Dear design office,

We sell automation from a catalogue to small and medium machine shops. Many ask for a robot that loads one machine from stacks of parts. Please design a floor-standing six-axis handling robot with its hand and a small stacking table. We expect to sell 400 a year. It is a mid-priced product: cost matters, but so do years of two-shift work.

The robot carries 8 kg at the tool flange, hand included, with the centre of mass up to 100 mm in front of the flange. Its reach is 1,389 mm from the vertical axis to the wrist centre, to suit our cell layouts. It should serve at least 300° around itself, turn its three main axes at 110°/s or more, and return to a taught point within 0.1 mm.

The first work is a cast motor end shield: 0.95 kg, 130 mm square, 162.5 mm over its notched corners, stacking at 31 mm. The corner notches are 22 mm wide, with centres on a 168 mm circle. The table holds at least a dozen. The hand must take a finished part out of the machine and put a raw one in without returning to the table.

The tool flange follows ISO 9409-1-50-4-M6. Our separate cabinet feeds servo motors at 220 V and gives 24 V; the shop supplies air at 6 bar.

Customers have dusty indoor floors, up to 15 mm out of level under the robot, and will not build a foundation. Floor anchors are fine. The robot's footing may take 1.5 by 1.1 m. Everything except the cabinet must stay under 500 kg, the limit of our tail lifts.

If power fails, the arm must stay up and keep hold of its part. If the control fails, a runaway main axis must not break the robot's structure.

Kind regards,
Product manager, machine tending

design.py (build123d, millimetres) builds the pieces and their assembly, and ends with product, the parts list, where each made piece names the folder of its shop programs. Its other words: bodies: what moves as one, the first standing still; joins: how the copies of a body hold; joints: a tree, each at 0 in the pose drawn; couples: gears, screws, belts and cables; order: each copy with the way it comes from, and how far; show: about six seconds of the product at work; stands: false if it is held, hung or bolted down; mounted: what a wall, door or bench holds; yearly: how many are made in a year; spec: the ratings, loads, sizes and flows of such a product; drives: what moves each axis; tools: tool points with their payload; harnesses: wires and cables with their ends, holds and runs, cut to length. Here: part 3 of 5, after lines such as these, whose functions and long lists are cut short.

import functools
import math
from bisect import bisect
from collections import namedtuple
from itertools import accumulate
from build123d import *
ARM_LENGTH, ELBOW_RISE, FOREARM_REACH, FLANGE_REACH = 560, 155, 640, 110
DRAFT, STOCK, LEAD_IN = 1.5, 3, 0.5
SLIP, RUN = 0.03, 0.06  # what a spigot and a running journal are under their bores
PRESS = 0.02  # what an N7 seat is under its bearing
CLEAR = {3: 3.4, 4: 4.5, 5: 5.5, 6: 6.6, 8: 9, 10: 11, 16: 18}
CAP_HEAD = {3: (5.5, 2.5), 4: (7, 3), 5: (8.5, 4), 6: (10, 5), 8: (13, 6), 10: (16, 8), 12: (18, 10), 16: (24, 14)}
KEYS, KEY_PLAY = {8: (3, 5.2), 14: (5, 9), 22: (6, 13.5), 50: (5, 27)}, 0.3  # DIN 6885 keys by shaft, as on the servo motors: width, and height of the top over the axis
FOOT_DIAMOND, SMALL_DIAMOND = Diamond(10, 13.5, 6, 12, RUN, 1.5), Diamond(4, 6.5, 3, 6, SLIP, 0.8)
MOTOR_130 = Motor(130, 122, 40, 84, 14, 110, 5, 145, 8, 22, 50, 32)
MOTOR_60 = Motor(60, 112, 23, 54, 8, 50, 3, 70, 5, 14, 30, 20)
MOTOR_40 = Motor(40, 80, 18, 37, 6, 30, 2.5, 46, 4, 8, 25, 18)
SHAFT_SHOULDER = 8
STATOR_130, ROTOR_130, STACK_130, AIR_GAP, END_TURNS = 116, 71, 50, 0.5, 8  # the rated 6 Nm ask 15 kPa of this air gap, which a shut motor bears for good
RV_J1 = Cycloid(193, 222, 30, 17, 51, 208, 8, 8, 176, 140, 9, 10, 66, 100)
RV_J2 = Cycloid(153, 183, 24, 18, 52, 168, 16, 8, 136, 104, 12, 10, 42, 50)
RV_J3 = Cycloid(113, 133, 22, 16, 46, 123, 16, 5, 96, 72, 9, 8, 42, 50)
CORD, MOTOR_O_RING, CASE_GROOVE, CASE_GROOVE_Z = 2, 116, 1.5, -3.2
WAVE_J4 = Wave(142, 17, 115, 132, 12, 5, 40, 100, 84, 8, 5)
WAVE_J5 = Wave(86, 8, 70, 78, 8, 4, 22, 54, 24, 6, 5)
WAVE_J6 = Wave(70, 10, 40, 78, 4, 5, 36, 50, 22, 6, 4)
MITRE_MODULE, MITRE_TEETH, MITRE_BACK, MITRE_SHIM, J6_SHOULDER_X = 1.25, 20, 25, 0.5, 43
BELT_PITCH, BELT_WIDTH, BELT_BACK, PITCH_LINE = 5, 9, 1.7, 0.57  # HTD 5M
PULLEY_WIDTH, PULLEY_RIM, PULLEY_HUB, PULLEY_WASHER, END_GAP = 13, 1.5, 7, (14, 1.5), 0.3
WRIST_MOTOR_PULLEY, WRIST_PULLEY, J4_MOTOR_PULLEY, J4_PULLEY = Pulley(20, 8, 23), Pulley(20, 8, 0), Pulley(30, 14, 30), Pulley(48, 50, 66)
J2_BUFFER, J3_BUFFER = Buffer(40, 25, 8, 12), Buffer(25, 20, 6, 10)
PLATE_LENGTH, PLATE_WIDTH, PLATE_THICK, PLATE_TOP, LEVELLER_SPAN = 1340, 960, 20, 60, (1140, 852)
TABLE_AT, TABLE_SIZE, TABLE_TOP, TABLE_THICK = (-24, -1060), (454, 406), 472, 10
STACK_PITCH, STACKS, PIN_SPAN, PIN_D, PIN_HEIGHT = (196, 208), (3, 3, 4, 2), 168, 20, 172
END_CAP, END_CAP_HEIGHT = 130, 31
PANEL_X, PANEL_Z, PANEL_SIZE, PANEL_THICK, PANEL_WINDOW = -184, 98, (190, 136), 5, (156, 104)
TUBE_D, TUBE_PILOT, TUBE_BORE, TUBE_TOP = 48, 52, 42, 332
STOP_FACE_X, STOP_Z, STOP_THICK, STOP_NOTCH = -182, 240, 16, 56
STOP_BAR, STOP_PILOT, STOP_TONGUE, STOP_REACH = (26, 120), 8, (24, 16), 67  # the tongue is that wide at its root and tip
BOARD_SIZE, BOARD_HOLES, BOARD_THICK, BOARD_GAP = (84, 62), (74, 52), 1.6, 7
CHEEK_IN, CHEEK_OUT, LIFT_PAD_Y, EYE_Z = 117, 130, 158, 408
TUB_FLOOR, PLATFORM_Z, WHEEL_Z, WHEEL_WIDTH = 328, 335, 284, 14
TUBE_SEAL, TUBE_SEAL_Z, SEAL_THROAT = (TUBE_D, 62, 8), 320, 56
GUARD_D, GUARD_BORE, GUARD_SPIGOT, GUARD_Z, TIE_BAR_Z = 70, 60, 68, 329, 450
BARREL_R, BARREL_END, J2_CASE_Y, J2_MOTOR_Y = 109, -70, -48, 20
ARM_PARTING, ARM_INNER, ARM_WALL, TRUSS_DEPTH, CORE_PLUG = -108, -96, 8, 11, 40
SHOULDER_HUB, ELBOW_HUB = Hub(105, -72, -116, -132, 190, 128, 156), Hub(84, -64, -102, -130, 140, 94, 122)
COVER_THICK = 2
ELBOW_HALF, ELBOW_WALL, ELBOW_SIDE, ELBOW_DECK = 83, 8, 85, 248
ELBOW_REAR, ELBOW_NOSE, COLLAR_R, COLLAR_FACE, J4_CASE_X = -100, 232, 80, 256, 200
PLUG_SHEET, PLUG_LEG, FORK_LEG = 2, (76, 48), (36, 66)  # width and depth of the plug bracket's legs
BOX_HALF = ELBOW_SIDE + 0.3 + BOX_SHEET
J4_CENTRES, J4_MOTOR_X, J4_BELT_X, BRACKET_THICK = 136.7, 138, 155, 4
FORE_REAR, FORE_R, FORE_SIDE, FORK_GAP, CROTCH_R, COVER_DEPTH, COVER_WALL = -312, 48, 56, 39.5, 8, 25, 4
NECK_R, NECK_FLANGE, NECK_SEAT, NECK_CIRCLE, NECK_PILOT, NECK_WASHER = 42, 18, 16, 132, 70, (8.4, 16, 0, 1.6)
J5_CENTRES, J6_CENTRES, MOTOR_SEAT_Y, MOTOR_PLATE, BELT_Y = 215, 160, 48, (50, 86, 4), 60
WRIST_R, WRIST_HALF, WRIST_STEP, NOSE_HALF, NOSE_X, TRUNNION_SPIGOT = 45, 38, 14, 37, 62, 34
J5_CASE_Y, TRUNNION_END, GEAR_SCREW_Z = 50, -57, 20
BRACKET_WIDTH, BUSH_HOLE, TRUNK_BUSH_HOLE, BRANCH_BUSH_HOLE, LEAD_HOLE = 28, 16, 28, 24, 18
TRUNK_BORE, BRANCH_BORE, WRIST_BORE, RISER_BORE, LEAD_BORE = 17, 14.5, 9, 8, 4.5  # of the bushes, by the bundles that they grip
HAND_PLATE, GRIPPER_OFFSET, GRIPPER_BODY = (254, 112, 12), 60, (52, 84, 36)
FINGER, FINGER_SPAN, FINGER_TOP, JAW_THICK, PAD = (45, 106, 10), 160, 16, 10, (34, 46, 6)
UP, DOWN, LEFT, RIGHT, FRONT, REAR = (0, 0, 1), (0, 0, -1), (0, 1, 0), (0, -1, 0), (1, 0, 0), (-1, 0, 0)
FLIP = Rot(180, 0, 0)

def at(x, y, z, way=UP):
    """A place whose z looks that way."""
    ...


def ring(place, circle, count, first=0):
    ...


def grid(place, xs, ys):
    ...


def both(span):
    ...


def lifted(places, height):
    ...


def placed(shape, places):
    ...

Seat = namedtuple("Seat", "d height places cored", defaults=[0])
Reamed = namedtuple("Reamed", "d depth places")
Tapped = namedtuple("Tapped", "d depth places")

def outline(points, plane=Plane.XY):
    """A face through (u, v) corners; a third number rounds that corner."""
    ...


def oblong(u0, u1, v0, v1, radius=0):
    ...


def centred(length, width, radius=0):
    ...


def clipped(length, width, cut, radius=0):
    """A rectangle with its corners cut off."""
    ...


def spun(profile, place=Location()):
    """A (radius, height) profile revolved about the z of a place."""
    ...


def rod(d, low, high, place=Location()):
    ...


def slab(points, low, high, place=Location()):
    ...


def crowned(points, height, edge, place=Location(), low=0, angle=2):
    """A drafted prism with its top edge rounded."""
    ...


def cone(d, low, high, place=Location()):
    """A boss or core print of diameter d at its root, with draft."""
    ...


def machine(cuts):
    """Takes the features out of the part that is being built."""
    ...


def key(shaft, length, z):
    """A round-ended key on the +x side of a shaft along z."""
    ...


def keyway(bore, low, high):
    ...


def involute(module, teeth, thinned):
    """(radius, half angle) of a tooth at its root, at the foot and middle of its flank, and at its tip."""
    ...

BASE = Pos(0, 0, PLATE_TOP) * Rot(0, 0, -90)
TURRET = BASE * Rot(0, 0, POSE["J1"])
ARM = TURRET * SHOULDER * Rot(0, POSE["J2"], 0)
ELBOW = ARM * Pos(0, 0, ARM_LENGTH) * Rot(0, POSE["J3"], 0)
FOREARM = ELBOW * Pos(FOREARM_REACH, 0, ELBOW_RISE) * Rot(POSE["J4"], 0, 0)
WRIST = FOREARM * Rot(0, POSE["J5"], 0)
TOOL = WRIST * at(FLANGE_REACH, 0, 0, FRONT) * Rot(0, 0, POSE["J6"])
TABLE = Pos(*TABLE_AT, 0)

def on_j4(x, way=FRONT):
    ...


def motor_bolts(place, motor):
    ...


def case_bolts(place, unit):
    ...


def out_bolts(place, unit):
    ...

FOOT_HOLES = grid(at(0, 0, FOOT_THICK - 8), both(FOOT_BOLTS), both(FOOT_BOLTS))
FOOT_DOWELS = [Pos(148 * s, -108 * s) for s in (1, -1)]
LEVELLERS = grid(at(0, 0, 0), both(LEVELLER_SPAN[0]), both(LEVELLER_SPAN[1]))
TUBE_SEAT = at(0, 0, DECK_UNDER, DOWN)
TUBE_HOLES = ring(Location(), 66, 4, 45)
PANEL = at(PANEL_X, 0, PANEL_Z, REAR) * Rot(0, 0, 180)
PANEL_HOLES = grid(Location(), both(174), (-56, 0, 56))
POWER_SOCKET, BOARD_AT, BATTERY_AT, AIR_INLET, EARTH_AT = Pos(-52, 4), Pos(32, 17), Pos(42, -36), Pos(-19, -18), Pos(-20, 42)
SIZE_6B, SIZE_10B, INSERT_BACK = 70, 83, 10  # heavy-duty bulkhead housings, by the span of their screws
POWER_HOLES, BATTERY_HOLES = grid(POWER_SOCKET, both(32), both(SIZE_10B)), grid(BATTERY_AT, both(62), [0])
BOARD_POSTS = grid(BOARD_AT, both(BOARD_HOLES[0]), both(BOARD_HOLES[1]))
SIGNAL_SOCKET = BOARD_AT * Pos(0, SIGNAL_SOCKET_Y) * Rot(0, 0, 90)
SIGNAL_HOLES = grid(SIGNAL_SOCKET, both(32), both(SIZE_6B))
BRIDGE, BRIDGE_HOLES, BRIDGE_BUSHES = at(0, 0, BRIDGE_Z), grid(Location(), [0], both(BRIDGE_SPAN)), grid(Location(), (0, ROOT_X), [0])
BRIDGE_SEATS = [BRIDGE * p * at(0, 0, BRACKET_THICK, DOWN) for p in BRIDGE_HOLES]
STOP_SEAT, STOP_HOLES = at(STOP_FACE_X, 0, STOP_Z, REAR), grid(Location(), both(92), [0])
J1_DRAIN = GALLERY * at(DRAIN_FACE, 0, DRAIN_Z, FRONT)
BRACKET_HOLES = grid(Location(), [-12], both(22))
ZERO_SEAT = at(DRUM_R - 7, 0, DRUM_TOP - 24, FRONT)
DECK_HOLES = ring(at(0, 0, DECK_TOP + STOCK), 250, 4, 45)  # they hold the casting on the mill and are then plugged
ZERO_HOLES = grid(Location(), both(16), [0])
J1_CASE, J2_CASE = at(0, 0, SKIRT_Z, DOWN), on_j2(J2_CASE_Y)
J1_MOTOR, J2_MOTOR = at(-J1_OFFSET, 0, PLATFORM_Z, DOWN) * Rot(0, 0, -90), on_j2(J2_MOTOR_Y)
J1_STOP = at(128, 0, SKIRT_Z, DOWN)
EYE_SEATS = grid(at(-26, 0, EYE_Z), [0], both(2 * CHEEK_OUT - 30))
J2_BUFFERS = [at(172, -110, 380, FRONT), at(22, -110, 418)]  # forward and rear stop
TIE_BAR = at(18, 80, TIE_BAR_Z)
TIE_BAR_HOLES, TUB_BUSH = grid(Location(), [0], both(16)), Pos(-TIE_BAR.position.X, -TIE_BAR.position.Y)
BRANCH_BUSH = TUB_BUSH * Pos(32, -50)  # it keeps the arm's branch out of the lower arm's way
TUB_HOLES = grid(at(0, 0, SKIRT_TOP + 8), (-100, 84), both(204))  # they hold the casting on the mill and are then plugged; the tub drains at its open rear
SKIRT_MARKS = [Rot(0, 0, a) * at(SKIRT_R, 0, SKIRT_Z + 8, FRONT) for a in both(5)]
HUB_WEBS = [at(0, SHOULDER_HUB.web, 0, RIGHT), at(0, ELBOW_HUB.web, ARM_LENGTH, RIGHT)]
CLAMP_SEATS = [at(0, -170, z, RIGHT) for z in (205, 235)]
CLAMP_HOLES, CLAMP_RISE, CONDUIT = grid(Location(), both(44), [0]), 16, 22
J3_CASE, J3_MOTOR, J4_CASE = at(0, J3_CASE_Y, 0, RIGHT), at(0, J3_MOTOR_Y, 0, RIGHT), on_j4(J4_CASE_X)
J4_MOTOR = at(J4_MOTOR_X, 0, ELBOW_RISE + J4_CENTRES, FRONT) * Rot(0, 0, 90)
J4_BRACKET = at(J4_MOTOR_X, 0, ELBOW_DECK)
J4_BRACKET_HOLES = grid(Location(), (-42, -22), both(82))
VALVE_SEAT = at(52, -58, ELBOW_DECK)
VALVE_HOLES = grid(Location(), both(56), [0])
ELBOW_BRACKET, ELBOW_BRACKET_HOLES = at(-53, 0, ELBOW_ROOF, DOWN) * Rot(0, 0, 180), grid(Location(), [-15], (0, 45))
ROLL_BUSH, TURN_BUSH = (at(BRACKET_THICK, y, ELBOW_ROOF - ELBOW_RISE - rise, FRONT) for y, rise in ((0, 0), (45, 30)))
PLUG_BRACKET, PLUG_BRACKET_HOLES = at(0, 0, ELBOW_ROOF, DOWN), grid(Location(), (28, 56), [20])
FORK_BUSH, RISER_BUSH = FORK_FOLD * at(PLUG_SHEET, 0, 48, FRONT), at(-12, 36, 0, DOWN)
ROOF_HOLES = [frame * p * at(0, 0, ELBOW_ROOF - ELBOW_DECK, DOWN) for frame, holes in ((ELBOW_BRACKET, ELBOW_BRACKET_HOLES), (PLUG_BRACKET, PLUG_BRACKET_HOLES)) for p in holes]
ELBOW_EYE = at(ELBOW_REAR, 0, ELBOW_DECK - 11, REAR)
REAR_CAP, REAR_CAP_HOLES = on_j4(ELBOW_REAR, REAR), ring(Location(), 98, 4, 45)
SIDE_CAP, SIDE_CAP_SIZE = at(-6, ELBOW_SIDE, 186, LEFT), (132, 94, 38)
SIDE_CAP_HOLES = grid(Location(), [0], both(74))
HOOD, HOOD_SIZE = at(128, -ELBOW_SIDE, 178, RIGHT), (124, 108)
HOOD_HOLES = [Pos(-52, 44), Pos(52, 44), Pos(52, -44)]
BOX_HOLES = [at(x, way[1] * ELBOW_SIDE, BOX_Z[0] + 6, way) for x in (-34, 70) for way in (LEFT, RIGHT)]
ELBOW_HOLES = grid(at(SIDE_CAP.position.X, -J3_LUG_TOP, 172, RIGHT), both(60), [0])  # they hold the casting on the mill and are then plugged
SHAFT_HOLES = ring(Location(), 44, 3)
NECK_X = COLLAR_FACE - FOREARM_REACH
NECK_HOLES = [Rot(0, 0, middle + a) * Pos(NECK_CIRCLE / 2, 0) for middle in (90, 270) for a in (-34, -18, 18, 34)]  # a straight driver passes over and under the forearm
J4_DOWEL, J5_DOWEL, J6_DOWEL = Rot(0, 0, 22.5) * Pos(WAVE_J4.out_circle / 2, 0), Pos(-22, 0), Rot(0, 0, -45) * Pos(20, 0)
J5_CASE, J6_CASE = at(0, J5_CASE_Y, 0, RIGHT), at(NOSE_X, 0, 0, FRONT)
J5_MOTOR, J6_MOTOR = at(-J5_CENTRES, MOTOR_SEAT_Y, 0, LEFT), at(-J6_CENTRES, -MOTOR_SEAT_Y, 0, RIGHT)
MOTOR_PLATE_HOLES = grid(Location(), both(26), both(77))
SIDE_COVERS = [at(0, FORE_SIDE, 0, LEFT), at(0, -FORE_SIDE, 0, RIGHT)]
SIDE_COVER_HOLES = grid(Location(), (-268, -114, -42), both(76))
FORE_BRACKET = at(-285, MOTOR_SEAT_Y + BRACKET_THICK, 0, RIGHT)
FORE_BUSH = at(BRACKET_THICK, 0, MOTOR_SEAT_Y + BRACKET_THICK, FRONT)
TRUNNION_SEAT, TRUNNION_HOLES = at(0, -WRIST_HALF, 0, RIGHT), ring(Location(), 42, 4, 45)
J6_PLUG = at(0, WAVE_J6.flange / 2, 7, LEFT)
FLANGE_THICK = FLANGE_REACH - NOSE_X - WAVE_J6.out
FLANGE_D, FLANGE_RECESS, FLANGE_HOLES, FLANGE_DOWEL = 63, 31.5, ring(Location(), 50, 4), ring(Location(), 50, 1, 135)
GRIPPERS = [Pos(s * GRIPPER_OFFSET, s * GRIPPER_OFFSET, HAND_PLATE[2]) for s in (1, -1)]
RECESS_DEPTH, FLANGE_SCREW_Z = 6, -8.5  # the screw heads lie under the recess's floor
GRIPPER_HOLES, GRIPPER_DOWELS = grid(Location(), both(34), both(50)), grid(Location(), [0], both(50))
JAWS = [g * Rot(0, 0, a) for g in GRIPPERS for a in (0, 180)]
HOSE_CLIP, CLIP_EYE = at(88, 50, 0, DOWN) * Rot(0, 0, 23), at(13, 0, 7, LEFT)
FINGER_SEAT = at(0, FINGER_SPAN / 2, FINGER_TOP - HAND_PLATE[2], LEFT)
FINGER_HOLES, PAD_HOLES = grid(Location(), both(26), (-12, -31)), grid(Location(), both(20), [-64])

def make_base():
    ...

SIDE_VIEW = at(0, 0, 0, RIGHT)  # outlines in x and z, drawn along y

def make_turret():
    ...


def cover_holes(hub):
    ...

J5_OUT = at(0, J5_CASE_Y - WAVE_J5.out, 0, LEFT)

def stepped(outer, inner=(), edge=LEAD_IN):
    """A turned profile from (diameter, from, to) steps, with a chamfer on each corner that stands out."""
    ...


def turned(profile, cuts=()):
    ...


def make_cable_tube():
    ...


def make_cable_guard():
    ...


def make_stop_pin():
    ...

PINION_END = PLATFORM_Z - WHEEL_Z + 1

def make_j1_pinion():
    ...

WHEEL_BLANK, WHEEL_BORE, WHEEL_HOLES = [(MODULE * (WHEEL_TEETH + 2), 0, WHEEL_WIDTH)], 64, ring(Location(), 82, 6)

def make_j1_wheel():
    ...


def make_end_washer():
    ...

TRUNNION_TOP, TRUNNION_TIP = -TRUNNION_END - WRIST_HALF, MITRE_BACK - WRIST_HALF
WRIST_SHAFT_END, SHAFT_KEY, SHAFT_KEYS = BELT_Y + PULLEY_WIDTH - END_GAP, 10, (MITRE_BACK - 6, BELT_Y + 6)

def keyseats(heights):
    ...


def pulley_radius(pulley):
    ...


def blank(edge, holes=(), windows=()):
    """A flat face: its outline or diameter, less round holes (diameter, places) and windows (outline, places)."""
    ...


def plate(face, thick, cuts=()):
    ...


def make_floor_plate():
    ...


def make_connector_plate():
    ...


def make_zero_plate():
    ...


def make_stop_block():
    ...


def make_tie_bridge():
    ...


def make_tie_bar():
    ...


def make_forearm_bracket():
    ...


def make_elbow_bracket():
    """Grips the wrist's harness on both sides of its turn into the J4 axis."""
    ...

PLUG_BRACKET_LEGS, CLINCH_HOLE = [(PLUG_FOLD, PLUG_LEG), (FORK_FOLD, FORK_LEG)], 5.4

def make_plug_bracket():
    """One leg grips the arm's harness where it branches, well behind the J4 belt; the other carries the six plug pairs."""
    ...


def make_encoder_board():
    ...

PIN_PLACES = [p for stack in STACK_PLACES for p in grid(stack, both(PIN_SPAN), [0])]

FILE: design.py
# ================================================================ Bought parts
def hexagon(flats):
    return [(flats / math.sqrt(3) * math.cos(math.radians(a)), flats / math.sqrt(3) * math.sin(math.radians(a))) for a in range(0, 360, 60)]


def sleeve(bore, d, low, high):
    return turned(oblong(bore / 2, d / 2, low, high))


@functools.cache
def make_screw(standard, d, length):
    head, socket = CAP_HEAD[d]
    shank = [(0, -length), (0.42 * d, -length), (d / 2, 0.08 * d - length), (d / 2, 0)]
    top, socket, profile = {"ISO4762": (d, socket, [(head / 2, 0), (head / 2, 0.9 * d), (head / 2 - 0.1 * d, d)]),
                            "ISO7380": (0.55 * d, 0.6 * d, [(0.95 * d, 0), (0.95 * d, 0.1 * d), (0.75 * d, 0.38 * d), (0.42 * d, 0.55 * d)]), "ISO4026": (0, d / 2, [])}[standard]
    with BuildPart() as screw:
        revolve(outline([*shank, *profile, (0, top)], Plane.XZ), Axis.Z)
        add(slab(hexagon(socket), top - 0.45 * d, top), mode=Mode.SUBTRACT)
    return screw.part


def make_nut(d, flats, height):
    return plate(blank(hexagon(flats), [(d, [Location()])]), height)


def make_clinch_nut():
    return turned([(2, -0.9), (CLINCH_HOLE / 2, -0.9), (CLINCH_HOLE / 2, 0), (3.95, 0), (3.95, 2), (2, 2)])


def make_dowel(d, length):
    return turned(stepped([(d, 0, length)]))


def make_diamond_pin(pin):
    """The round shank, under z = 0, is pressed in up to the head. The head bears on two lands, and is relieved along x, the line to the round dowel or spigot."""
    r, head = (pin.shank + PRESS) / 2, pin.d - pin.under
    top = math.sqrt(head ** 2 - pin.land ** 2) / 2
    relief = [(pin.land / 2, top), (0.42 * pin.d, 0), (pin.land / 2, -top), (pin.d, -pin.d), (pin.d, pin.d)]
    with BuildPart() as piece:
        revolve(outline([(0, -pin.root), (r - LEAD_IN, -pin.root), (r, LEAD_IN - pin.root), (r, 0), (head / 2, 0), (head / 2, pin.height - LEAD_IN),
                         (head / 2 - LEAD_IN, pin.height), (0, pin.height)], Plane.XZ), Axis.Z)
        add([slab(relief, 0, pin.height, p) for p in ring(Location(), 0, 2)], mode=Mode.SUBTRACT)
    return piece.part


def make_shaft_key():
    with BuildPart() as piece:
        add(key(8, SHAFT_KEY, 0))
    return piece.part


def make_buffer(buffer):
    d, height, stud, reach = buffer
    return turned([(0, -reach), (stud / 2, -reach), (stud / 2, 0), (d / 2, 0), (d / 2, height, 2), (0, height)])


def make_core_plug():
    r = CORE_PLUG / 2 + 2 * PRESS
    return turned([(0, -8), (r, -8, 2), (r, -LEAD_IN), (r - 1.2, -LEAD_IN), (r - 1.2, -6.8, 0.8), (0, -6.8)])


def make_tube_bush():
    r = TUBE_BORE / 2
    return turned([(r - 3, -14, 2), (r, -14, 0.5), (r, 0), (r + 2.5, 0), (r + 2.5, 4, 1), (r - 3, 4, 4)])


def bearing_rings(bore, d, width):
    split = bore + 0.32 * (d - bore)
    return sleeve(bore, split, 0, width), sleeve(split + RUN, d, 0, width)


def make_lip_seal(bore, d, width):
    """The rubber jacket is 0.2 over its seat, the lip 0.4 under its shaft. The open side, which faces the grease, is up."""
    r, out, wide = bore / 2 - 0.2, d / 2 + 0.1, (d - bore) / 2
    return turned([(r + 0.3 * wide, 0), (out, 0), (out, width), (r + 0.75 * wide, width), (r + 0.6 * wide, 0.3 * width), (r + 0.35 * wide, 0.9 * width), (r, 0.9 * width), (r, 0.6 * width)])


def make_o_ring(bore):
    with BuildPart() as o_ring:
        Torus((bore + CORD) / 2, CORD / 2)
    return o_ring.part


def o_ring_groove(bore, face):
    return spun(oblong(bore / 2 - 0.4, bore / 2 + CORD + 0.4, face - 0.8 * CORD, face))


def motor_sockets(motor):
    """Where the power and encoder plugs meet the motor."""
    if motor is MOTOR_130:
        return [at(0, -67, -46, RIGHT), at(0, -48, -motor.body - 20, RIGHT)]
    if motor is MOTOR_60:
        return [at(9, -35, -70, DOWN), at(-9, -35, -motor.body, DOWN)]
    return [at(-8, -25, -32, REAR), at(-8, -25, -62, REAR)]


BRAKE_SOCKET, BRAKE_PLUG_LENGTH = at(0, -67, -100, RIGHT), 44


def motor_room(motor):
    """Stator diameter, bearing diameter and width, and where stator and brake end."""
    width = 0.6 * motor.shaft
    stator, end = (STATOR_130, -width - 2 - STACK_130 - 2 * END_TURNS) if motor is MOTOR_130 else (0.78 * motor.side, -0.6 * motor.body)
    return stator, 2.2 * motor.shaft, width, end, -motor.body + width + 2


def motor_gap(motor):
    """Diameters of the stator's bore and of the rotor, and where the laminations begin and end."""
    stator, _, width, end, _ = motor_room(motor)
    if motor is MOTOR_130:
        return ROTOR_130 + 2 * AIR_GAP, ROTOR_130, end + END_TURNS, end + END_TURNS + STACK_130
    return 0.56 * stator, 0.54 * stator, end + width, -2 * width

def make_motor_housing(motor):
    side, big = motor.side, motor is MOTOR_130
    stator, bearing, width, _, back = motor_room(motor)
    relief = CAP_HEAD[motor.bolt][0] + 1
    with BuildPart() as housing:
        add(slab(clipped(side, side, 0.08 * side if big else 1), -motor.flange, 0))
        add(slab(clipped(side, side, 0.2 * side, 0.05 * side), -motor.body, -motor.flange))
        add([slab(oblong(-relief / 2, 2 * relief, *both(relief), relief / 2), -motor.body, -motor.flange, p) for p in motor_bolts(Location(), motor)], mode=Mode.SUBTRACT)
        add(spun([(0, -motor.body - motor.cap), (motor.cap_d / 2, -motor.body - motor.cap, 0.04 * side), (motor.cap_d / 2, -motor.body), (0, -motor.body)]))
        add(rod(motor.spigot - SLIP, 0, motor.lip))
        if big:  # cooling ribs, the seams of brake and rear shield, the step, the fluted cap, and round sockets
            add([slab(centred(5, 4), -motor.body + 18, -motor.flange - 3, p) for face in ring(Location(), side, 4) for p in grid(face, [0], range(-32, 33, 8))], mode=Mode.SUBTRACT)
            for seam in (-0.6 * motor.body, 14 - motor.body):
                add(slab(centred(side + 2, side + 2), seam, seam + 1) - slab(clipped(side - 2, side - 2, 0.2 * side), -motor.body, 0), mode=Mode.SUBTRACT)
            add(cone(112, -motor.body, -motor.body - 6))
            add([rod(5, -motor.body - motor.cap, -motor.body - 10, p) for p in ring(Location(), motor.cap_d + 2, 20)], mode=Mode.SUBTRACT)
            add([slab(centred(28, 26, 3), -10, 0, p) for p in motor_sockets(motor)])
            add([rod(23, 0, 9, p) for p in motor_sockets(motor)])
            add([slab(centred(18, 14, 2), -6, 0, BRAKE_SOCKET), rod(12, 0, 9, BRAKE_SOCKET)])
            add(o_ring_groove(MOTOR_O_RING, 0), mode=Mode.SUBTRACT)
        else:
            add([slab(centred(*((14, 12) if motor is MOTOR_60 else (12, 14))), -16, 0, p) for p in motor_sockets(motor)])
        add([rod(CLEAR[motor.bolt], -motor.flange, 0, p) for p in motor_bolts(Location(), motor)], mode=Mode.SUBTRACT)
        r, end = motor.shaft / 2 + 0.5, 2 - motor.body - motor.cap
        add(spun([(0, end), (motor.cap_d / 2 - 4, end), (motor.cap_d / 2 - 4, -motor.body), (r, -motor.body), (r, back - width), (bearing / 2, back - width), (bearing / 2, back),
                  (stator / 2, back), (stator / 2, -width - 1), (bearing / 2, -width - 1), (bearing / 2, -1), (r, -1), (r, motor.lip), (0, motor.lip)]), mode=Mode.SUBTRACT)
    return housing.part


def make_motor_stator(motor):
    stator, _, width, end, _ = motor_room(motor)
    bore, _, rear, front = motor_gap(motor)
    return turned(stepped([(0.9 * stator, end, rear), (stator, rear, front), (0.9 * stator, front, -width - 2)], [(bore, end, -width - 2)]))


def make_motor_brake(motor):
    stator, _, _, end, back = motor_room(motor)
    return sleeve(motor.shaft + 4, 0.92 * stator, back, end - 3)


def make_motor_encoder(motor):
    return sleeve(motor.shaft + 1, 0.7 * motor.cap_d, -motor.body - 0.7 * motor.cap, -motor.body)


def make_motor_bearing(motor):
    _, bearing, width, _, _ = motor_room(motor)
    return sleeve(motor.shaft + SLIP, bearing, -width, 0)


def motor_bearings(places, motor):
    return [p * Pos(0, 0, z) for p in places for z in (-1, motor_room(motor)[4])]


def make_motor_rotor(motor):
    _, _, width, _, back = motor_room(motor)
    _, magnets, rear, front = motor_gap(motor)
    d = motor.shaft - 0.01
    with BuildPart() as rotor:
        revolve(outline(stepped([(d, -motor.body - 0.5 * motor.cap, back + 0.1), (d + 2, back + 0.1, rear), (magnets, rear, front),
                                 (d + 2, front, -width - 1.1), (d, -width - 1.1, motor.reach)]), Plane.XZ), Axis.Z)
        add(key(motor.shaft, motor.key, motor.reach - 1 - motor.key / 2))
        if motor is MOTOR_130:
            add(rod(28, motor.lip + 0.5, SHAFT_SHOULDER))
            machine([Tapped(6, 17, [Pos(0, 0, motor.reach)])])
    return rotor.part


def main_bearing_seats(unit):
    return [2 - unit.lead, unit.out - 19]


def make_cycloid_case(unit):
    r, bore = (unit.spigot - SLIP) / 2, unit.out_d / 2 + 0.05
    with BuildPart() as case:
        revolve(outline([(bore, -unit.lead), (r - 1, -unit.lead), (r, 1 - unit.lead), (r, 0), (unit.flange / 2, 0), (unit.flange / 2, unit.thick), (r, unit.thick), (r, unit.out - 5),
                         (bore, unit.out - 5)], Plane.XZ), Axis.Z)
        add([rod(unit.out_d + 8, z, z + 10) for z in main_bearing_seats(unit)], mode=Mode.SUBTRACT)
        add(spun(oblong(unit.spigot / 2 - CASE_GROOVE, unit.spigot, *both(1.4 * CORD)), Pos(0, 0, CASE_GROOVE_Z)), mode=Mode.SUBTRACT)
        add([rod(CLEAR[unit.bolt], 0, unit.thick, p) for p in case_bolts(Location(), unit)], mode=Mode.SUBTRACT)
    return case.part


def make_case_o_ring(unit):
    return make_o_ring(unit.spigot - 2 * CASE_GROOVE)


def make_main_bearing(unit):
    return sleeve(unit.out_d - 8 + RUN, unit.out_d + 8, 0, 10)


def make_cycloid_carrier(unit):
    with BuildPart() as carrier:
        revolve(outline(stepped([(unit.out_d - SLIP, -unit.lead, unit.out)], [(unit.bore, -unit.lead, unit.out)]), Plane.XZ), Axis.Z)
        add([spun(oblong(unit.out_d / 2 - 4, unit.out_d, z - 0.05, z + 10.05)) for z in main_bearing_seats(unit)], mode=Mode.SUBTRACT)
        add(o_ring_groove(unit.o_ring, unit.out), mode=Mode.SUBTRACT)
        machine([Tapped(unit.out_bolt, 20, out_bolts(Pos(0, 0, unit.out), unit))])
    return carrier.part


def make_centre_gear():
    """The hollow input of the J1 reducer; z = 0 is the wheel's seat."""
    return turned(stepped([(RV_J1.bore - RUN, -40, -10), (96, -10, 0), (WHEEL_BORE - SLIP, 0, 20), (60, 20, 31)], [(52, -40, 31)]), [Tapped(5, 10, WHEEL_HOLES)])


INPUT_GEAR_END = 80


def make_input_gear():
    """In the motor's frame."""
    with BuildPart() as gear:
        revolve(outline(stepped([(40, SHAFT_SHOULDER, 58), (22, 58, INPUT_GEAR_END)], [(MOTOR_130.shaft, SHAFT_SHOULDER, MOTOR_130.reach), (CLEAR[6], MOTOR_130.reach, INPUT_GEAR_END)]), Plane.XZ), Axis.Z)
        add(keyway(MOTOR_130.shaft, 0, MOTOR_130.reach), mode=Mode.SUBTRACT)
    return gear.part


def wave_case(unit, profile):
    return turned(profile, [Seat(CLEAR[unit.bolt], unit.thick, case_bolts(Pos(0, 0, -unit.thick if unit is WAVE_J5 else 0), unit))])


def wave_output(unit, profile, depth, dowel, place):
    return turned(profile, [Tapped(unit.out_bolt, depth, out_bolts(Pos(0, 0, unit.out), unit)), Reamed(dowel, dowel + 3, lifted([place], unit.out))])


def make_j4_circular_spline():
    u, r = WAVE_J4, (WAVE_J4.spigot - SLIP) / 2
    return wave_case(u, [(25.03, -14), (r, -14), (r, 0), (u.flange / 2, 0), (u.flange / 2, u.thick), (60, u.thick), (60, 32), (50.03, 32), (50.03, 29), (55.05, 24), (50.03, 19), (50.03, -6), (25.03, -6)])


def make_j4_flexspline():
    r, bore = (WAVE_J4.out_d - SLIP) / 2, (J4_PULLEY.bore + RUN) / 2
    return wave_output(WAVE_J4, [(48.5, -4), (r, -4), (r, 19.05), (54.95, 24), (r, 28.95), (r, WAVE_J4.out), (bore, WAVE_J4.out), (bore, 22), (48.5, 22)], 13, 6, J4_DOWEL)


def make_j4_wave_generator():
    """The hollow shaft runs right through the output flange; its nose stands on the anvil while the 6806 bearing is pressed into its other end."""
    end, nose, r, seat = J4_BELT_X - J4_CASE_X, WAVE_J4.out - 1.5, (J4_PULLEY.bore - 0.01) / 2, (42 - PRESS) / 2
    with BuildPart() as generator:
        revolve(outline([(seat, end), (r, end), (r, -4), (48.4, -4), (48.4, 10), (r, 10), (r, nose), (18, nose), (18, end + 7), (seat, end + 7)], Plane.XZ), Axis.Z)
        add(key(J4_PULLEY.bore, 12, end + 14))
    return generator.part


def make_j5_circular_spline():
    u, r = WAVE_J5, (WAVE_J5.spigot - SLIP) / 2
    return wave_case(u, [(6.03, -u.thick), (u.flange / 2, -u.thick), (u.flange / 2, 0), (r, 0), (r, 19), (27.03, 19), (27.03, 17), (30.05, 14), (27.03, 11), (27.03, -2), (6.03, -2)])


def make_j5_flexspline():
    r = (WAVE_J5.out_d - SLIP) / 2
    return wave_output(WAVE_J5, [(25.5, -1), (r, -1), (r, 11.05), (29.95, 14), (r, 16.95), (r, WAVE_J5.out), (0, WAVE_J5.out), (0, 7), (25.5, 7)], 10.5, 4, J5_DOWEL)


J5_INPUT_END = at(0, 0, J5_CASE_Y - WRIST_SHAFT_END, DOWN)


def make_j5_wave_generator():
    shoulder = J5_CASE_Y - BELT_Y
    with BuildPart() as generator:
        revolve(outline(stepped([(8, J5_INPUT_END.position.Z, shoulder), (12, shoulder, -1.9), (50.8, -1.9, 5.1)], edge=0.3), Plane.XZ), Axis.Z)
        add(key(8, SHAFT_KEY, J5_CASE_Y - SHAFT_KEYS[1]))
        machine([Tapped(3, 8, [J5_INPUT_END])])
    return generator.part


def make_j6_circular_spline():
    u = WAVE_J6
    with BuildPart() as case:
        extrude(outline(clipped(u.flange, u.flange, 3)), u.out - 2, dir=UP)
        add([slab(oblong(-5, 20, -5, 5, 5), u.thick, u.out, p) for p in case_bolts(Location(), u)], mode=Mode.SUBTRACT)
        add(rod(u.spigot - SLIP, -18, 0))
        add(spun([(0, -18), (6.03, -18), (6.03, 4), (25.03, 4), (25.03, 25), (28.05, 28), (25.03, 31), (25.03, u.out), (0, u.out)]), mode=Mode.SUBTRACT)
        machine([Seat(CLEAR[u.bolt], u.thick, case_bolts(Location(), u)), Seat(4, 7, lifted([J6_PLUG], -7))])
    return case.part


def make_j6_flexspline():
    r, out = (WAVE_J6.out_d - SLIP) / 2, WAVE_J6.out
    return wave_output(WAVE_J6, [(24, 5), (r, 5), (r, 25.05), (27.95, 28), (r, 30.95), (r, out), (6, out), (6, out - 4), (0, out - 4), (0, 21), (24, 21)], 9, 4, J6_DOWEL)


def make_j6_wave_generator():
    shoulder = J6_SHOULDER_X - NOSE_X
    return turned(stepped([(8, 10 - NOSE_X, shoulder), (12, shoulder, 4.1), (47.8, 4.1, 11.1)], edge=0.3), [keyseats([SHAFT_KEYS[0] - NOSE_X])])


def make_mitre_gear():
    """The pitch cone's apex is the origin."""
    r, slant = MITRE_MODULE * MITRE_TEETH / 2, math.sqrt(0.5)
    flank = involute(MITRE_MODULE, MITRE_TEETH / slant, 0.1)
    heel = [Vector(radius * math.cos(a) * slant, way * radius * math.sin(a), 2 * r - radius * math.cos(a) * slant) for way in (-1, 1) for radius, a in flank[::-way]]
    tooth = Solid.make_loft([Wire.make_polygon([p * size for p in heel]) for size in (0.72, 1)], True)
    root = (r - 1.15 * MITRE_MODULE * slant, r + 1.15 * MITRE_MODULE * slant)
    with BuildPart() as gear:
        revolve(outline([(4, 0.71 * root[1]), (0.71 * root[0], 0.71 * root[1]), (1.01 * root[0], 1.01 * root[1]), (10, 15.5), (10, MITRE_BACK - 1), (5.4, MITRE_BACK - 1),
                         (5.4, MITRE_BACK), (4, MITRE_BACK)], Plane.XZ), Axis.Z)
        add([tooth.moved(p) for p in ring(Location(), 0, MITRE_TEETH)])
        add([keyway(8, 0, MITRE_BACK), rod(4, 2, 11, at(0, 0, GEAR_SCREW_Z, FRONT))], mode=Mode.SUBTRACT)
    return gear.part


def make_belt(first, second, centres):
    """The belt's back, round a pulley at the origin and one along x."""
    def loop(grow):
        a, b = pulley_radius(first) + grow, pulley_radius(second) + grow
        c = (a - b) / centres
        s = math.sqrt(1 - c * c)
        p, q = [(a * c, a * s), (-a, 0), (a * c, -a * s)], [(centres + b * c, -b * s), (centres + b, 0), (centres + b * c, b * s)]
        return Wire([Edge.make_three_point_arc(*p), Edge.make_line(p[2], q[0]), Edge.make_three_point_arc(*q), Edge.make_line(q[2], p[0])])

    return plate(Face(loop(BELT_BACK), [loop(0.02)]), BELT_WIDTH)


PLUG_EXIT = at(36, 0, 28, FRONT)


def make_angled_plug(contacts, d):
    """Its insert has six large contacts for power or twelve small ones for an encoder, so neither plug enters the other's socket."""
    with BuildPart() as plug:
        revolve(outline([(11.5, 0), (14, 0), (14, 12), (11.5, 13), (11.5, 40, 7), (0, 40), (0, 9), (11.5, 9)], Plane.XZ), Axis.Z)
        add(spun([(0, -36), (9.5, -36), (9.5, -15), (12, -14), (12, -3), (8, 0), (0, 0)], PLUG_EXIT))
        machine([Seat(d, 8, ring(Pos(0, 0, 9), 12, contacts))])
    return plug.part


def make_brake_plug():
    return turned([(6, 0), (7.5, 0), (7.5, 13), (6.5, 14), (6.5, 33), (5, 36), (5, BRAKE_PLUG_LENGTH, 1), (0, BRAKE_PLUG_LENGTH), (0, 9), (6, 9)])


def make_eye_bolt():
    with BuildPart() as bolt:
        revolve(outline([(0, -17), (5, -17), (5, 0), (12.5, 0), (11.5, 5), (5, 9), (0, 9)], Plane.XZ), Axis.Z)
        with Locations(at(0, 0, 23, FRONT)):
            Torus(17.5, 5)
    return bolt.part


def make_grease_nipple():
    with BuildPart() as nipple:
        revolve(outline([(0, -5), (3, -5), (3, 3), (2.2, 6), (3.2, 8), (2, 10.5), (0, 10.5)], Plane.XZ), Axis.Z)
        extrude(outline(hexagon(8)), 3, dir=UP)
    return nipple.part


def make_screw_plug(d):
    with BuildPart() as plug:
        revolve(outline(stepped([(d, -d, 0), (d + 5, 0, 4)]), Plane.XZ), Axis.Z)
        add(slab(hexagon(3 + d / 4), 0.5, 4), mode=Mode.SUBTRACT)
    return plug.part


def make_leveller():
    """z = 0 is the floor. An M12 floor anchor goes through the bore. Once the plate is level, a nut under it is drawn up with 200 Nm (40 kN) and takes the play out of the thread."""
    with BuildPart() as screw:
        add(rod(24, 0, PLATE_TOP + 2))
        add(slab(hexagon(46), PLATE_TOP + 2, PLATE_TOP + 20))
        add(rod(13, 0, PLATE_TOP + 20), mode=Mode.SUBTRACT)
    return screw.part


def heavy_duty_socket(size, board_adapter=False):
    """A bulkhead housing on its gasket, with the insert and the lever that locks the plug's hood."""
    with BuildPart() as socket:
        extrude(blank(centred(43, size + 10, 4), [(CLEAR[4], grid(Location(), both(32), both(size)))]), 4, dir=UP)
        add(slab(centred(43, size - 10, 5), 4, 28))
        add(slab(centred(36, size - 17, 3), 14, 28), mode=Mode.SUBTRACT)
        add(slab(centred(33, size - 25, 2), -INSERT_BACK, 0))
        if board_adapter:
            add(slab(centred(21, 31, 1), -PANEL_THICK - BOARD_GAP, -INSERT_BACK))
        add([slab([(-6, 12, 3), (6, 12, 3), (27, 36, 2), (20, 42, 2), (-6, 22, 3)], y - 0.5, y + 0.5, SIDE_VIEW) for y in both(size - 9)])
        add(rod(6, *both(size - 9), SIDE_VIEW * Pos(21, 37)))
    return socket.part


BATTERY_EDGE, BATTERY_HEIGHT, BATTERY_SPOUT = centred(52, 58, 5), 18, PANEL_THICK + 1


def make_battery_box():
    with BuildPart() as box:
        extrude(blank(centred(72, 20, 4), [(CLEAR[4], grid(Location(), both(62), [0]))]), 4, dir=UP)
        add(slab(BATTERY_EDGE, 0, BATTERY_HEIGHT))
        add(rod(7.4, -BATTERY_SPOUT, 0))
        add(slab(centred(44.6, 51), 2, BATTERY_HEIGHT), mode=Mode.SUBTRACT)
    return box.part


def make_battery_lid():
    with BuildPart() as lid:
        add(crowned(BATTERY_EDGE, 2.5, 1.5))
        add(slab(centred(44.5, 50.9), -1.4, 0))
    return lid.part


def make_cell():
    return turned([(0, 0), (7.25, 0), (7.25, 49.5), (2.7, 49.5), (2.7, 51), (0, 51)])


def make_air_inlet():
    with BuildPart() as fitting:
        add(rod(14, -16, 13))
        add(slab(hexagon(17), 0, 5))
        add(rod(4, -16, 13), mode=Mode.SUBTRACT)
    return fitting.part


def grommet(bore, hole, wall, lip=3):
    r = hole / 2
    return turned([(bore / 2, -wall - 2), (r, -wall - 2), (r + 0.8, -wall - 0.5), (r + 0.8, -wall), (r, -wall), (r, 0), (r + lip, 0), (r + lip, 2, 1), (bore / 2, 2)])


GLAND_THREAD = 11


def make_gland(bore, thread, flats):
    with BuildPart() as gland:
        revolve(outline(stepped([(thread, -GLAND_THREAD, 0), (flats - 2, 0, 16)], [(thread - 5, -GLAND_THREAD, 0), (bore, 0, 16)], 0.3), Plane.XZ), Axis.Z)
        extrude(blank(hexagon(flats), [(thread - 2, [Location()])]), 6, dir=UP)
    return gland.part


def make_hose_clip():
    with BuildPart() as clip:
        extrude(blank(oblong(-5, 13, -5, 5), [(CLEAR[4], [Location()])]), 2, dir=UP)
        add(rod(13.6, -5, 5, CLIP_EYE))
        add(rod(11, -5, 5, CLIP_EYE), mode=Mode.SUBTRACT)
    return clip.part


def make_conduit_clamp():
    with BuildPart() as clamp:
        extrude(blank(centred(56, 16, 4), [(CLEAR[5], CLAMP_HOLES)]), 4, dir=UP)
        add(slab(oblong(-15, 15, 1, CLAMP_RISE + 15, 13), -8, 8, SIDE_VIEW))
        add(rod(CONDUIT, -9, 9, at(0, 0, CLAMP_RISE, LEFT)), mode=Mode.SUBTRACT)
    return clamp.part


def make_valve_block():
    with BuildPart() as block:
        extrude(blank(centred(66, 36, 2), [(CLEAR[4], VALVE_HOLES)]), 5, dir=UP)
        add(slab(centred(46, 36), 5, 20))
        add([slab(oblong(-23, 23, y - 7.5, y + 7.5, 1), 20, 48) for y in both(17)])
    return block.part


def make_tie_mount():
    with BuildPart() as mount:
        extrude(outline(centred(25, 25, 2)), 2, dir=UP)
        add(slab(centred(10, 10), 2, 5.5))
        add(slab(centred(11, 5), 2, 4), mode=Mode.SUBTRACT)
    return mount.part


GRIPPER_RODS = [(17, 13), (-4.9, 26)]


def make_gripper_body():
    with BuildPart() as body:
        extrude(outline(centred(*GRIPPER_BODY[:2], 3)), GRIPPER_BODY[2], dir=UP)
        add([rod(8 + RUN, -50, 50, at(s * x, 0, z + 3, LEFT)) for x, z in GRIPPER_RODS for s in (1, -1)], mode=Mode.SUBTRACT)
        for port in (at(s * GRIPPER_BODY[0] / 2, y, 18, (s, 0, 0)) for s in (1, -1) for y in both(44)):  # speed controllers: fitting, lock nut and knob
            stem = Pos((port * Pos(0, 0, 7)).position)
            add([rod(10, 0, 12, port), slab(hexagon(11), 0, 2.5, port), rod(5, 0, 12, stem), slab(hexagon(7), 7, 9, stem), rod(7, 11, 18, stem)])
        for face in (at(0, way[1] * GRIPPER_BODY[1] / 2, 6, way) for way in (LEFT, RIGHT)):  # sunk screws of the end plates
            add([cut for p in grid(face, (-19, -7, 7, 19), [0]) for cut in (spun(oblong(2.75, 3.3, -3, 0), p), slab(hexagon(2.5), -2, 0, p))], mode=Mode.SUBTRACT)
        add([slab(centred(6, GRIPPER_BODY[1]), 4, 8, Pos(x, 0)) for x in both(GRIPPER_BODY[0])], mode=Mode.SUBTRACT)  # sensor slots
        machine([Seat(5, 10, GRIPPER_HOLES), Seat(4, 7, GRIPPER_DOWELS)])
    return body.part


def make_gripper_jaw():
    with BuildPart() as jaw:
        add(slab(oblong(*both(FINGER[0]), -40, 0, 2), -JAW_THICK, 0, FINGER_SEAT))
        add([rod(8, -14, FINGER_SPAN / 2 - JAW_THICK, at(x, 0, z + 3, LEFT)) for x, z in GRIPPER_RODS])
        machine([Seat(5, 9.5, lifted([FINGER_SEAT * p for p in FINGER_HOLES], -9.5))])
    return jaw.part


def make_end_cap():
    """The work: a motor's end shield, located by two of its corner notches."""
    boss = END_CAP_HEIGHT + 3
    with BuildPart() as cap:
        add(slab(clipped(END_CAP, END_CAP, 9, 2), 12, END_CAP_HEIGHT))
        add(slab(clipped(END_CAP - 6, END_CAP - 6, 20, 2), 0, 12))
        add(spun([(0, END_CAP_HEIGHT), (44, END_CAP_HEIGHT), (44, boss, 2), (32, boss), (31, boss - 1), (0, boss - 1)]))
        add([rod(100, 0, 17), rod(24, 0, boss), *(rod(d, low, boss, p) for d, low in ((PIN_D + 2, 0), (PIN_D + 8, 16)) for p in ring(Location(), PIN_SPAN, 4, 45)),
             *(rod(6, 0, boss, p) for p in ring(Location(), 142, 4, 59)), *(rod(3, 0, boss, p) for p in ring(Location(), 52, 3))], mode=Mode.SUBTRACT)
    return cap.part


# ================================================================ Where the copies stand
BIG_MOTORS, WRIST_MOTORS = [TURRET * J1_MOTOR, TURRET * J2_MOTOR, ELBOW * J3_MOTOR], [FOREARM * J5_MOTOR, FOREARM * J6_MOTOR]
ROLL_MOTOR = ELBOW * J4_MOTOR
J1_UNIT, J2_UNIT, J3_UNIT, J4_UNIT, J5_UNIT, J6_UNIT = TURRET * J1_CASE, TURRET * J2_CASE, ELBOW * J3_CASE, ELBOW * J4_CASE, FOREARM * J5_CASE, WRIST * J6_CASE
J1_CARRIER, J2_CARRIER, J3_CARRIER = BASE * J1_CASE, ARM * at(0, J2_CASE_Y, 0, RIGHT), ARM * Pos(0, 0, ARM_LENGTH) * J3_CASE
COLLAR = FOREARM * at(NECK_X, 0, 0, FRONT)
J4_OUTPUT, J5_OUTPUT, J6_OUTPUT = COLLAR * Pos(0, 0, J4_CASE_X - COLLAR_FACE), WRIST * J5_CASE, TOOL * Pos(0, 0, NOSE_X - FLANGE_REACH)
J1_ROTOR, WHEEL = BIG_MOTORS[0] * Rot(0, 0, 90), TURRET * Pos(0, 0, WHEEL_Z)
J6_INPUT, J6_MITRE = WRIST * at(0, 0, 0, RIGHT), WRIST * at(0, 0, 0, FRONT) * Rot(0, 0, 180 / MITRE_TEETH)
TURNED_OVER = Pos(0, 0, PULLEY_WIDTH) * FLIP
WRIST_MOTOR_PULLEYS = lifted(WRIST_MOTORS, BELT_Y - MOTOR_SEAT_Y)
WRIST_PULLEYS = [FOREARM * at(0, BELT_Y, 0, LEFT) * TURNED_OVER, J6_INPUT * Pos(0, 0, BELT_Y) * TURNED_OVER]
J4_PULLEYS = [ROLL_MOTOR * Pos(0, 0, J4_BELT_X - J4_MOTOR_X), ELBOW * on_j4(J4_BELT_X) * TURNED_OVER]
BELT_INSET = (PULLEY_WIDTH - BELT_WIDTH) / 2
BACK_PANEL = BASE * PANEL
BOARD = BACK_PANEL * BOARD_AT * Pos(0, 0, -BOARD_GAP) * Rot(0, 180, 0)
BATTERY_BOX = BACK_PANEL * BATTERY_AT * Pos(0, 0, PANEL_THICK)
BUSHES = [ELBOW * ELBOW_BRACKET * ROLL_BUSH, FOREARM * FORE_BRACKET * FORE_BUSH, ELBOW * ELBOW_BRACKET * TURN_BUSH * Pos(0, 0, -BRACKET_THICK) * FLIP]
TRUNK_BUSHES = lifted([TURRET * TIE_BAR * TUB_BUSH, *(BASE * BRIDGE * p for p in BRIDGE_BUSHES)], BRACKET_THICK)
PLUG_RACK = ELBOW * PLUG_BRACKET
HUB_COVERS = [ARM * at(0, SHOULDER_HUB.outer, 0, RIGHT), ARM * at(0, ELBOW_HUB.outer, ARM_LENGTH, RIGHT)]
PLUGS = [motor * socket * Rot(0, 0, turn) for motor, turns in zip(BIG_MOTORS, ((0, 25), (180, 180), (90, 180))) for socket, turn in zip(motor_sockets(MOTOR_130), turns)]
BRAKE_PLUGS = [motor * BRAKE_SOCKET for motor in BIG_MOTORS]
TIE_MOUNTS = [*(FOREARM * at(x, y, FORE_R) * Rot(0, 0, turn) for x, y, turn in ((-163, -36, 0), (-167, -6, 18))), FOREARM * SIDE_COVERS[1] * Pos(-172, -8, COVER_DEPTH) * Rot(0, 0, -28),
              TURRET * at(-76, CHEEK_IN, 380, RIGHT) * Rot(0, 0, 90), TOOL * GRIPPERS[0] * Pos(0, 0, GRIPPER_BODY[2]) * Rot(0, 0, 90)]
FINGERS = [TOOL * jaw * FINGER_SEAT for jaw in JAWS]


def on(frame, places, height=0):
    return [frame * p * Pos(0, 0, height) for p in places]


def set_screw(place, bore, length, z=-PULLEY_HUB / 2):
    return place * at(KEYS[bore][1] + length, 0, z, FRONT)


def o_ring_on(place, face=0):
    return place * Pos(0, 0, face - 0.4 * CORD)


def aimed(place, mate):
    """The place, turned so that its x looks at its mate."""
    return Plane(place.position, x_dir=mate.position - place.position, z_dir=UP).location


SMALL_DOWELS = [WRIST * J5_OUT * J5_DOWEL, *(TOOL * g * GRIPPER_DOWELS[0] for g in GRIPPERS)]
DIAMOND_PINS = [TOOL * J6_DOWEL * at(0, 0, -FLANGE_THICK, DOWN), *(TOOL * g * aimed(*GRIPPER_DOWELS[::-1]) for g in GRIPPERS)]
# Cap screws are of class 12.9; those whose heads bear on aluminium get the torque of class 8.8.
# Serrated washers lock the earth and box screws, thread sealant the hole plugs, medium threadlocker all others.
Screws = namedtuple("Screws", "d length places standard", defaults=["ISO4762"])
SCREWS = {
    "Foot bolt": Screws(16, 35, on(BASE, FOOT_HOLES)),
    "Tube screw": Screws(4, 12, on(BASE * TUBE_SEAT, TUBE_HOLES, 5)),
    "J1 output screw": Screws(10, 35, out_bolts(BASE * TUBE_SEAT, RV_J1)),
    "Panel screw": Screws(4, 12, on(BACK_PANEL, PANEL_HOLES, PANEL_THICK)),
    "Socket screw": Screws(4, 8, on(BACK_PANEL, POWER_HOLES + SIGNAL_HOLES + BATTERY_HOLES, PANEL_THICK + 4)),
    "Board screw": Screws(3, 12, on(BACK_PANEL, [p * FLIP for p in BOARD_POSTS], BOARD_GAP + BOARD_THICK)),
    "Earth screw": Screws(4, 6, on(BACK_PANEL, [EARTH_AT * FLIP], 1.4)),
    "Bridge screw": Screws(6, 14, on(BASE, BRIDGE_SEATS, BRACKET_THICK)),
    "Stop screw": Screws(8, 45, on(BASE * STOP_SEAT, STOP_HOLES, STOP_BAR[0])),
    "Zero plate screw": Screws(5, 10, on(BASE * ZERO_SEAT, ZERO_HOLES, BRACKET_THICK)),
    "J1 case screw": Screws(8, 40, on(J1_UNIT, case_bolts(Location(), RV_J1), RV_J1.thick)),
    "Hole plug": Screws(10, 10, [*on(BASE, DECK_HOLES), *on(TURRET, TUB_HOLES), *on(ELBOW, ELBOW_HOLES)], "ISO4026"),
    "Wheel screw": Screws(5, 16, on(WHEEL, WHEEL_HOLES, WHEEL_WIDTH - 6)),
    "Pinion screw": Screws(6, 20, lifted([J1_ROTOR], PINION_END + 4)),
    "Input gear screw": Screws(6, 45, lifted(BIG_MOTORS[1:], INPUT_GEAR_END)),
    "Motor screw": Screws(8, 30, [p for motor in BIG_MOTORS for p in lifted(motor_bolts(motor * FLIP, MOTOR_130), MOTOR_130.flange)]),
    "Zero screw": Screws(5, 6, on(TURRET, SKIRT_MARKS)),
    "Tie bar screw": Screws(4, 10, on(TURRET * TIE_BAR, TIE_BAR_HOLES, BRACKET_THICK)),
    "J2 case screw": Screws(8, 35, on(J2_UNIT, case_bolts(Location(), RV_J2), RV_J2.thick)),
    "J2 output screw": Screws(10, 35, out_bolts(ARM * HUB_WEBS[0], RV_J2)),
    "J3 output screw": Screws(8, 30, out_bolts(ARM * HUB_WEBS[1], RV_J3)),
    "Hub cover screw": Screws(4, 8, [p for place, hub in zip(HUB_COVERS, (SHOULDER_HUB, ELBOW_HUB)) for p in on(place, cover_holes(hub), COVER_THICK)], "ISO7380"),
    "Clamp screw": Screws(5, 10, [p for seat in CLAMP_SEATS for p in on(ARM * seat, CLAMP_HOLES, 4)]),
    "J3 case screw": Screws(5, 35, on(J3_UNIT, case_bolts(Location(), RV_J3), RV_J3.thick)),
    "J4 case screw": Screws(5, 30, on(J4_UNIT, case_bolts(Location(), WAVE_J4), WAVE_J4.thick)),
    "J4 motor screw": Screws(5, 20, lifted(motor_bolts(ROLL_MOTOR * FLIP, MOTOR_60), MOTOR_60.flange)),
    "Motor bracket screw": Screws(5, 16, on(ELBOW * J4_BRACKET, J4_BRACKET_HOLES, BRACKET_THICK)),
    "Valve screw": Screws(4, 12, on(ELBOW * VALVE_SEAT, VALVE_HOLES, 5)),
    "Elbow bracket screw": Screws(4, 20, on(ELBOW, ROOF_HOLES)),
    "Rear cap screw": Screws(4, 25, on(ELBOW * REAR_CAP, REAR_CAP_HOLES, 17)),
    "Side cap screw": Screws(4, 25, on(ELBOW * SIDE_CAP, SIDE_CAP_HOLES, 17)),
    "Hood screw": Screws(4, 12, on(ELBOW * HOOD, HOOD_HOLES, 5)),
    "Box screw": Screws(4, 8, on(ELBOW, BOX_HOLES, BOX_HALF - ELBOW_SIDE + 0.6), "ISO7380"),
    "Collar screw": Screws(5, 20, out_bolts(COLLAR * Pos(0, 0, -7), WAVE_J4)),
    "Hollow shaft screw": Screws(4, 10, on(COLLAR, SHAFT_HOLES, 8)),

    "Neck screw": Screws(8, 35, on(COLLAR, NECK_HOLES, NECK_SEAT + NECK_WASHER[3])),
    "Forearm bracket screw": Screws(4, 10, on(FOREARM * FORE_BRACKET, [p * FLIP for p in BRACKET_HOLES])),
    "Wrist motor screw": Screws(4, 10, [p for motor in WRIST_MOTORS for p in lifted(motor_bolts(motor * FLIP, MOTOR_40), MOTOR_40.flange)]),
    "Motor plate screw": Screws(4, 12, [p for motor in WRIST_MOTORS for p in on(motor, MOTOR_PLATE_HOLES, MOTOR_PLATE[2])]),
    "J5 case screw": Screws(4, 16, lifted(case_bolts(J5_UNIT * FLIP, WAVE_J5), WAVE_J5.thick)),
    "Side cover screw": Screws(4, 25, [p for cover in SIDE_COVERS for p in on(FOREARM * cover, SIDE_COVER_HOLES, 17)]),
    "J5 output screw": Screws(5, 14, out_bolts(J5_OUTPUT * Pos(0, 0, WAVE_J5.out + 7), WAVE_J5)),
    "Trunnion screw": Screws(3, 30, on(WRIST * TRUNNION_SEAT, TRUNNION_HOLES, TRUNNION_TOP)),
    "J6 case screw": Screws(5, 20, on(J6_UNIT, case_bolts(Location(), WAVE_J6), WAVE_J6.thick)),
    "Grease plug": Screws(4, 6, [J6_UNIT * J6_PLUG], "ISO7380"),
    "Flange screw": Screws(4, 10, out_bolts(TOOL * Pos(0, 0, FLANGE_SCREW_Z), WAVE_J6), "ISO7380"),
    "Hand screw": Screws(6, 20, on(TOOL, FLANGE_HOLES, HAND_PLATE[2])),
    "Clip screw": Screws(4, 8, on(TOOL, [HOSE_CLIP], 2), "ISO7380"),
    "Gripper screw": Screws(5, 14, [TOOL * g * p * Pos(0, 0, -6) * FLIP for g in GRIPPERS for p in GRIPPER_HOLES]),
    "Finger screw": Screws(5, 12, [p for finger in FINGERS for p in on(finger, FINGER_HOLES, FINGER[2] - 6)]),
    "Pad screw": Screws(5, 16, [p for finger in FINGERS for p in on(finger, PAD_HOLES, FINGER[2])], "ISO7380"),
    "Pulley set screw": Screws(4, 6, [*(set_screw(p, WRIST_MOTOR_PULLEY.bore, 6) for p in WRIST_MOTOR_PULLEYS), set_screw(J4_PULLEYS[0], J4_MOTOR_PULLEY.bore, 6),
                                      set_screw(J4_PULLEYS[1], J4_PULLEY.bore, 6)], "ISO4026"),
    "Pulley end screw": Screws(3, 8, lifted([p * FLIP for p in WRIST_PULLEYS], PULLEY_WASHER[1]), "ISO7380"),
    "Gear set screw": Screws(4, 5, [set_screw(p, 8, 5, GEAR_SCREW_Z) for p in (J6_INPUT, J6_MITRE)], "ISO4026"),
    "Pin screw": Screws(8, 25, [TABLE * p * at(0, 0, TABLE_TOP - TABLE_THICK, DOWN) for p in PIN_PLACES]),
}


def screws(name):
    kind = SCREWS[name]
    return placed(make_screw(kind.standard, kind.d, kind.length), kind.places)


if __name__ == "__main__":
    inner_6812, outer_6812 = bearing_rings(60, 78, 10)
    inner_6810, outer_6810 = bearing_rings(50, 65, 7)
    inner_6806, outer_6806 = bearing_rings(30, 42, 7)
    inner_698, outer_698 = bearing_rings(8, 19, 6)
    seats_698 = [J6_INPUT * Pos(0, 0, z) for z in (MITRE_BACK, -TRUNNION_END - 6)]
    assembly = Compound(children=[
        BASE * Pos(0, 0, -PLATE_THICK) * make_floor_plate(),  # Floor plate-1
        *placed(make_leveller(), on(BASE, LEVELLERS, -PLATE_TOP)),  # Leveller
        *placed(make_nut(24, 36, 21.5), on(BASE * FLIP, LEVELLERS, PLATE_THICK)),  # Lock nut
        BASE * FOOT_DOWELS[0] * Pos(0, 0, -12) * make_dowel(10, 24),  # Foot dowel-1
        BASE * aimed(*FOOT_DOWELS[::-1]) * make_diamond_pin(FOOT_DIAMOND),  # Foot diamond pin-1
        BASE * make_base(),  # Base-1
        BASE * ZERO_SEAT * make_zero_plate(),  # Zero plate-1
        BASE * Pos(STOP_FACE_X, 0, STOP_Z - STOP_THICK / 2) * make_stop_block(),  # Stop block-1
        BASE * J1_DRAIN * make_screw_plug(12),  # Drain plug-1
        BASE * TUBE_SEAT * make_cable_tube(),  # Cable tube-1
        *placed(make_tube_bush(), on(BASE, [TUBE_SEAT * Pos(0, 0, 5), Pos(0, 0, TUBE_TOP)])),  # Tube bush
        o_ring_on(BASE * TUBE_SEAT) * make_o_ring(TUBE_PILOT),  # Tube O-ring-1
        BACK_PANEL * make_connector_plate(),  # Connector plate-1
        BACK_PANEL * POWER_SOCKET * Pos(0, 0, PANEL_THICK) * Rot(0, 0, 180) * heavy_duty_socket(SIZE_10B),  # Power socket-1
        BACK_PANEL * SIGNAL_SOCKET * Pos(0, 0, PANEL_THICK) * heavy_duty_socket(SIZE_6B, board_adapter=True),  # Signal socket-1
        BATTERY_BOX * make_battery_box(),  # Battery box-1
        BATTERY_BOX * Pos(0, 0, BATTERY_HEIGHT) * make_battery_lid(),  # Battery lid-1
        *placed(make_cell(), [BATTERY_BOX * at(x, -25.5, 9.3, LEFT) for x in (-15, 0, 15)]),  # Cell
        BACK_PANEL * AIR_INLET * Pos(0, 0, PANEL_THICK) * make_air_inlet(),  # Air inlet-1
        BACK_PANEL * AIR_INLET * FLIP * make_nut(14, 17, 4),  # Air inlet nut-1
        *placed(sleeve(4.3, 8, 0, 0.6), [BACK_PANEL * EARTH_AT * FLIP, *on(ELBOW, BOX_HOLES, BOX_HALF - ELBOW_SIDE)]),  # Earth lock washer
        BOARD * make_encoder_board(),  # Encoder board-1
        *placed(sleeve(3.2, 6, -BOARD_GAP, 0), on(BACK_PANEL, BOARD_POSTS)),  # Board spacer
        BASE * BRIDGE * make_tie_bridge(),  # Tie bridge-1
        ELBOW * ELBOW_BRACKET * make_elbow_bracket(),  # Elbow bracket-1
        PLUG_RACK * make_plug_bracket(),  # Plug bracket-1
        *placed(make_clinch_nut(), on(PLUG_RACK, PLUG_BRACKET_HOLES, PLUG_SHEET)),  # Clinch nut
        PLUG_RACK * FORK_BUSH * grommet(BRANCH_BORE, BRANCH_BUSH_HOLE, PLUG_SHEET),  # Fork bush-1
        PLUG_RACK * RISER_BUSH * grommet(RISER_BORE, BUSH_HOLE, PLUG_SHEET),  # Riser bush-1
        FOREARM * FORE_BRACKET * make_forearm_bracket(),  # Forearm bracket-1
        *placed(grommet(WRIST_BORE, BUSH_HOLE, BRACKET_THICK), BUSHES),  # Cable bush
        *placed(grommet(TRUNK_BORE, TRUNK_BUSH_HOLE, BRACKET_THICK), TRUNK_BUSHES),  # Trunk bush
        TURRET * TIE_BAR * BRANCH_BUSH * Pos(0, 0, BRACKET_THICK) * grommet(BRANCH_BORE, BRANCH_BUSH_HOLE, BRACKET_THICK),  # Branch bush-1
        TURRET * make_turret(),  # Turret-1
        J1_UNIT * make_cycloid_case(RV_J1),  # J1 reducer case-1
        J1_UNIT * Pos(0, 0, CASE_GROOVE_Z) * make_case_o_ring(RV_J1),  # J1 case O-ring-1
        J1_CARRIER * make_cycloid_carrier(RV_J1),  # J1 reducer carrier-1
        *placed(make_main_bearing(RV_J1), [J1_UNIT * Pos(0, 0, z) for z in main_bearing_seats(RV_J1)]),  # J1 main bearing
        WHEEL * make_centre_gear(),  # J1 centre gear-1
        WHEEL * make_j1_wheel(),  # J1 wheel-1
        WHEEL * Pos(0, 0, 20) * inner_6812,  # Bearing 6812 inner-1
        WHEEL * Pos(0, 0, 20) * outer_6812,  # Bearing 6812 outer-1
        TURRET * at(0, 0, TUBE_SEAL_Z + TUBE_SEAL[2], DOWN) * make_lip_seal(*TUBE_SEAL),  # Tube seal-1
        TURRET * Pos(0, 0, GUARD_Z) * make_cable_guard(),  # Cable guard-1
        o_ring_on(J1_CARRIER, RV_J1.out) * make_o_ring(RV_J1.o_ring),  # J1 O-ring-1
        J1_ROTOR * make_j1_pinion(),  # J1 pinion-1
        J1_ROTOR * Pos(0, 0, PINION_END) * make_end_washer(),  # End washer-1
        TURRET * J1_STOP * make_stop_pin(),  # Stop pin-1
        *placed(make_buffer(J2_BUFFER), on(TURRET, J2_BUFFERS)),  # J2 buffer
        *placed(make_eye_bolt(), [*on(TURRET, EYE_SEATS), ELBOW * ELBOW_EYE]),  # Eye bolt
        TURRET * TIE_BAR * make_tie_bar(),  # Tie bar-1
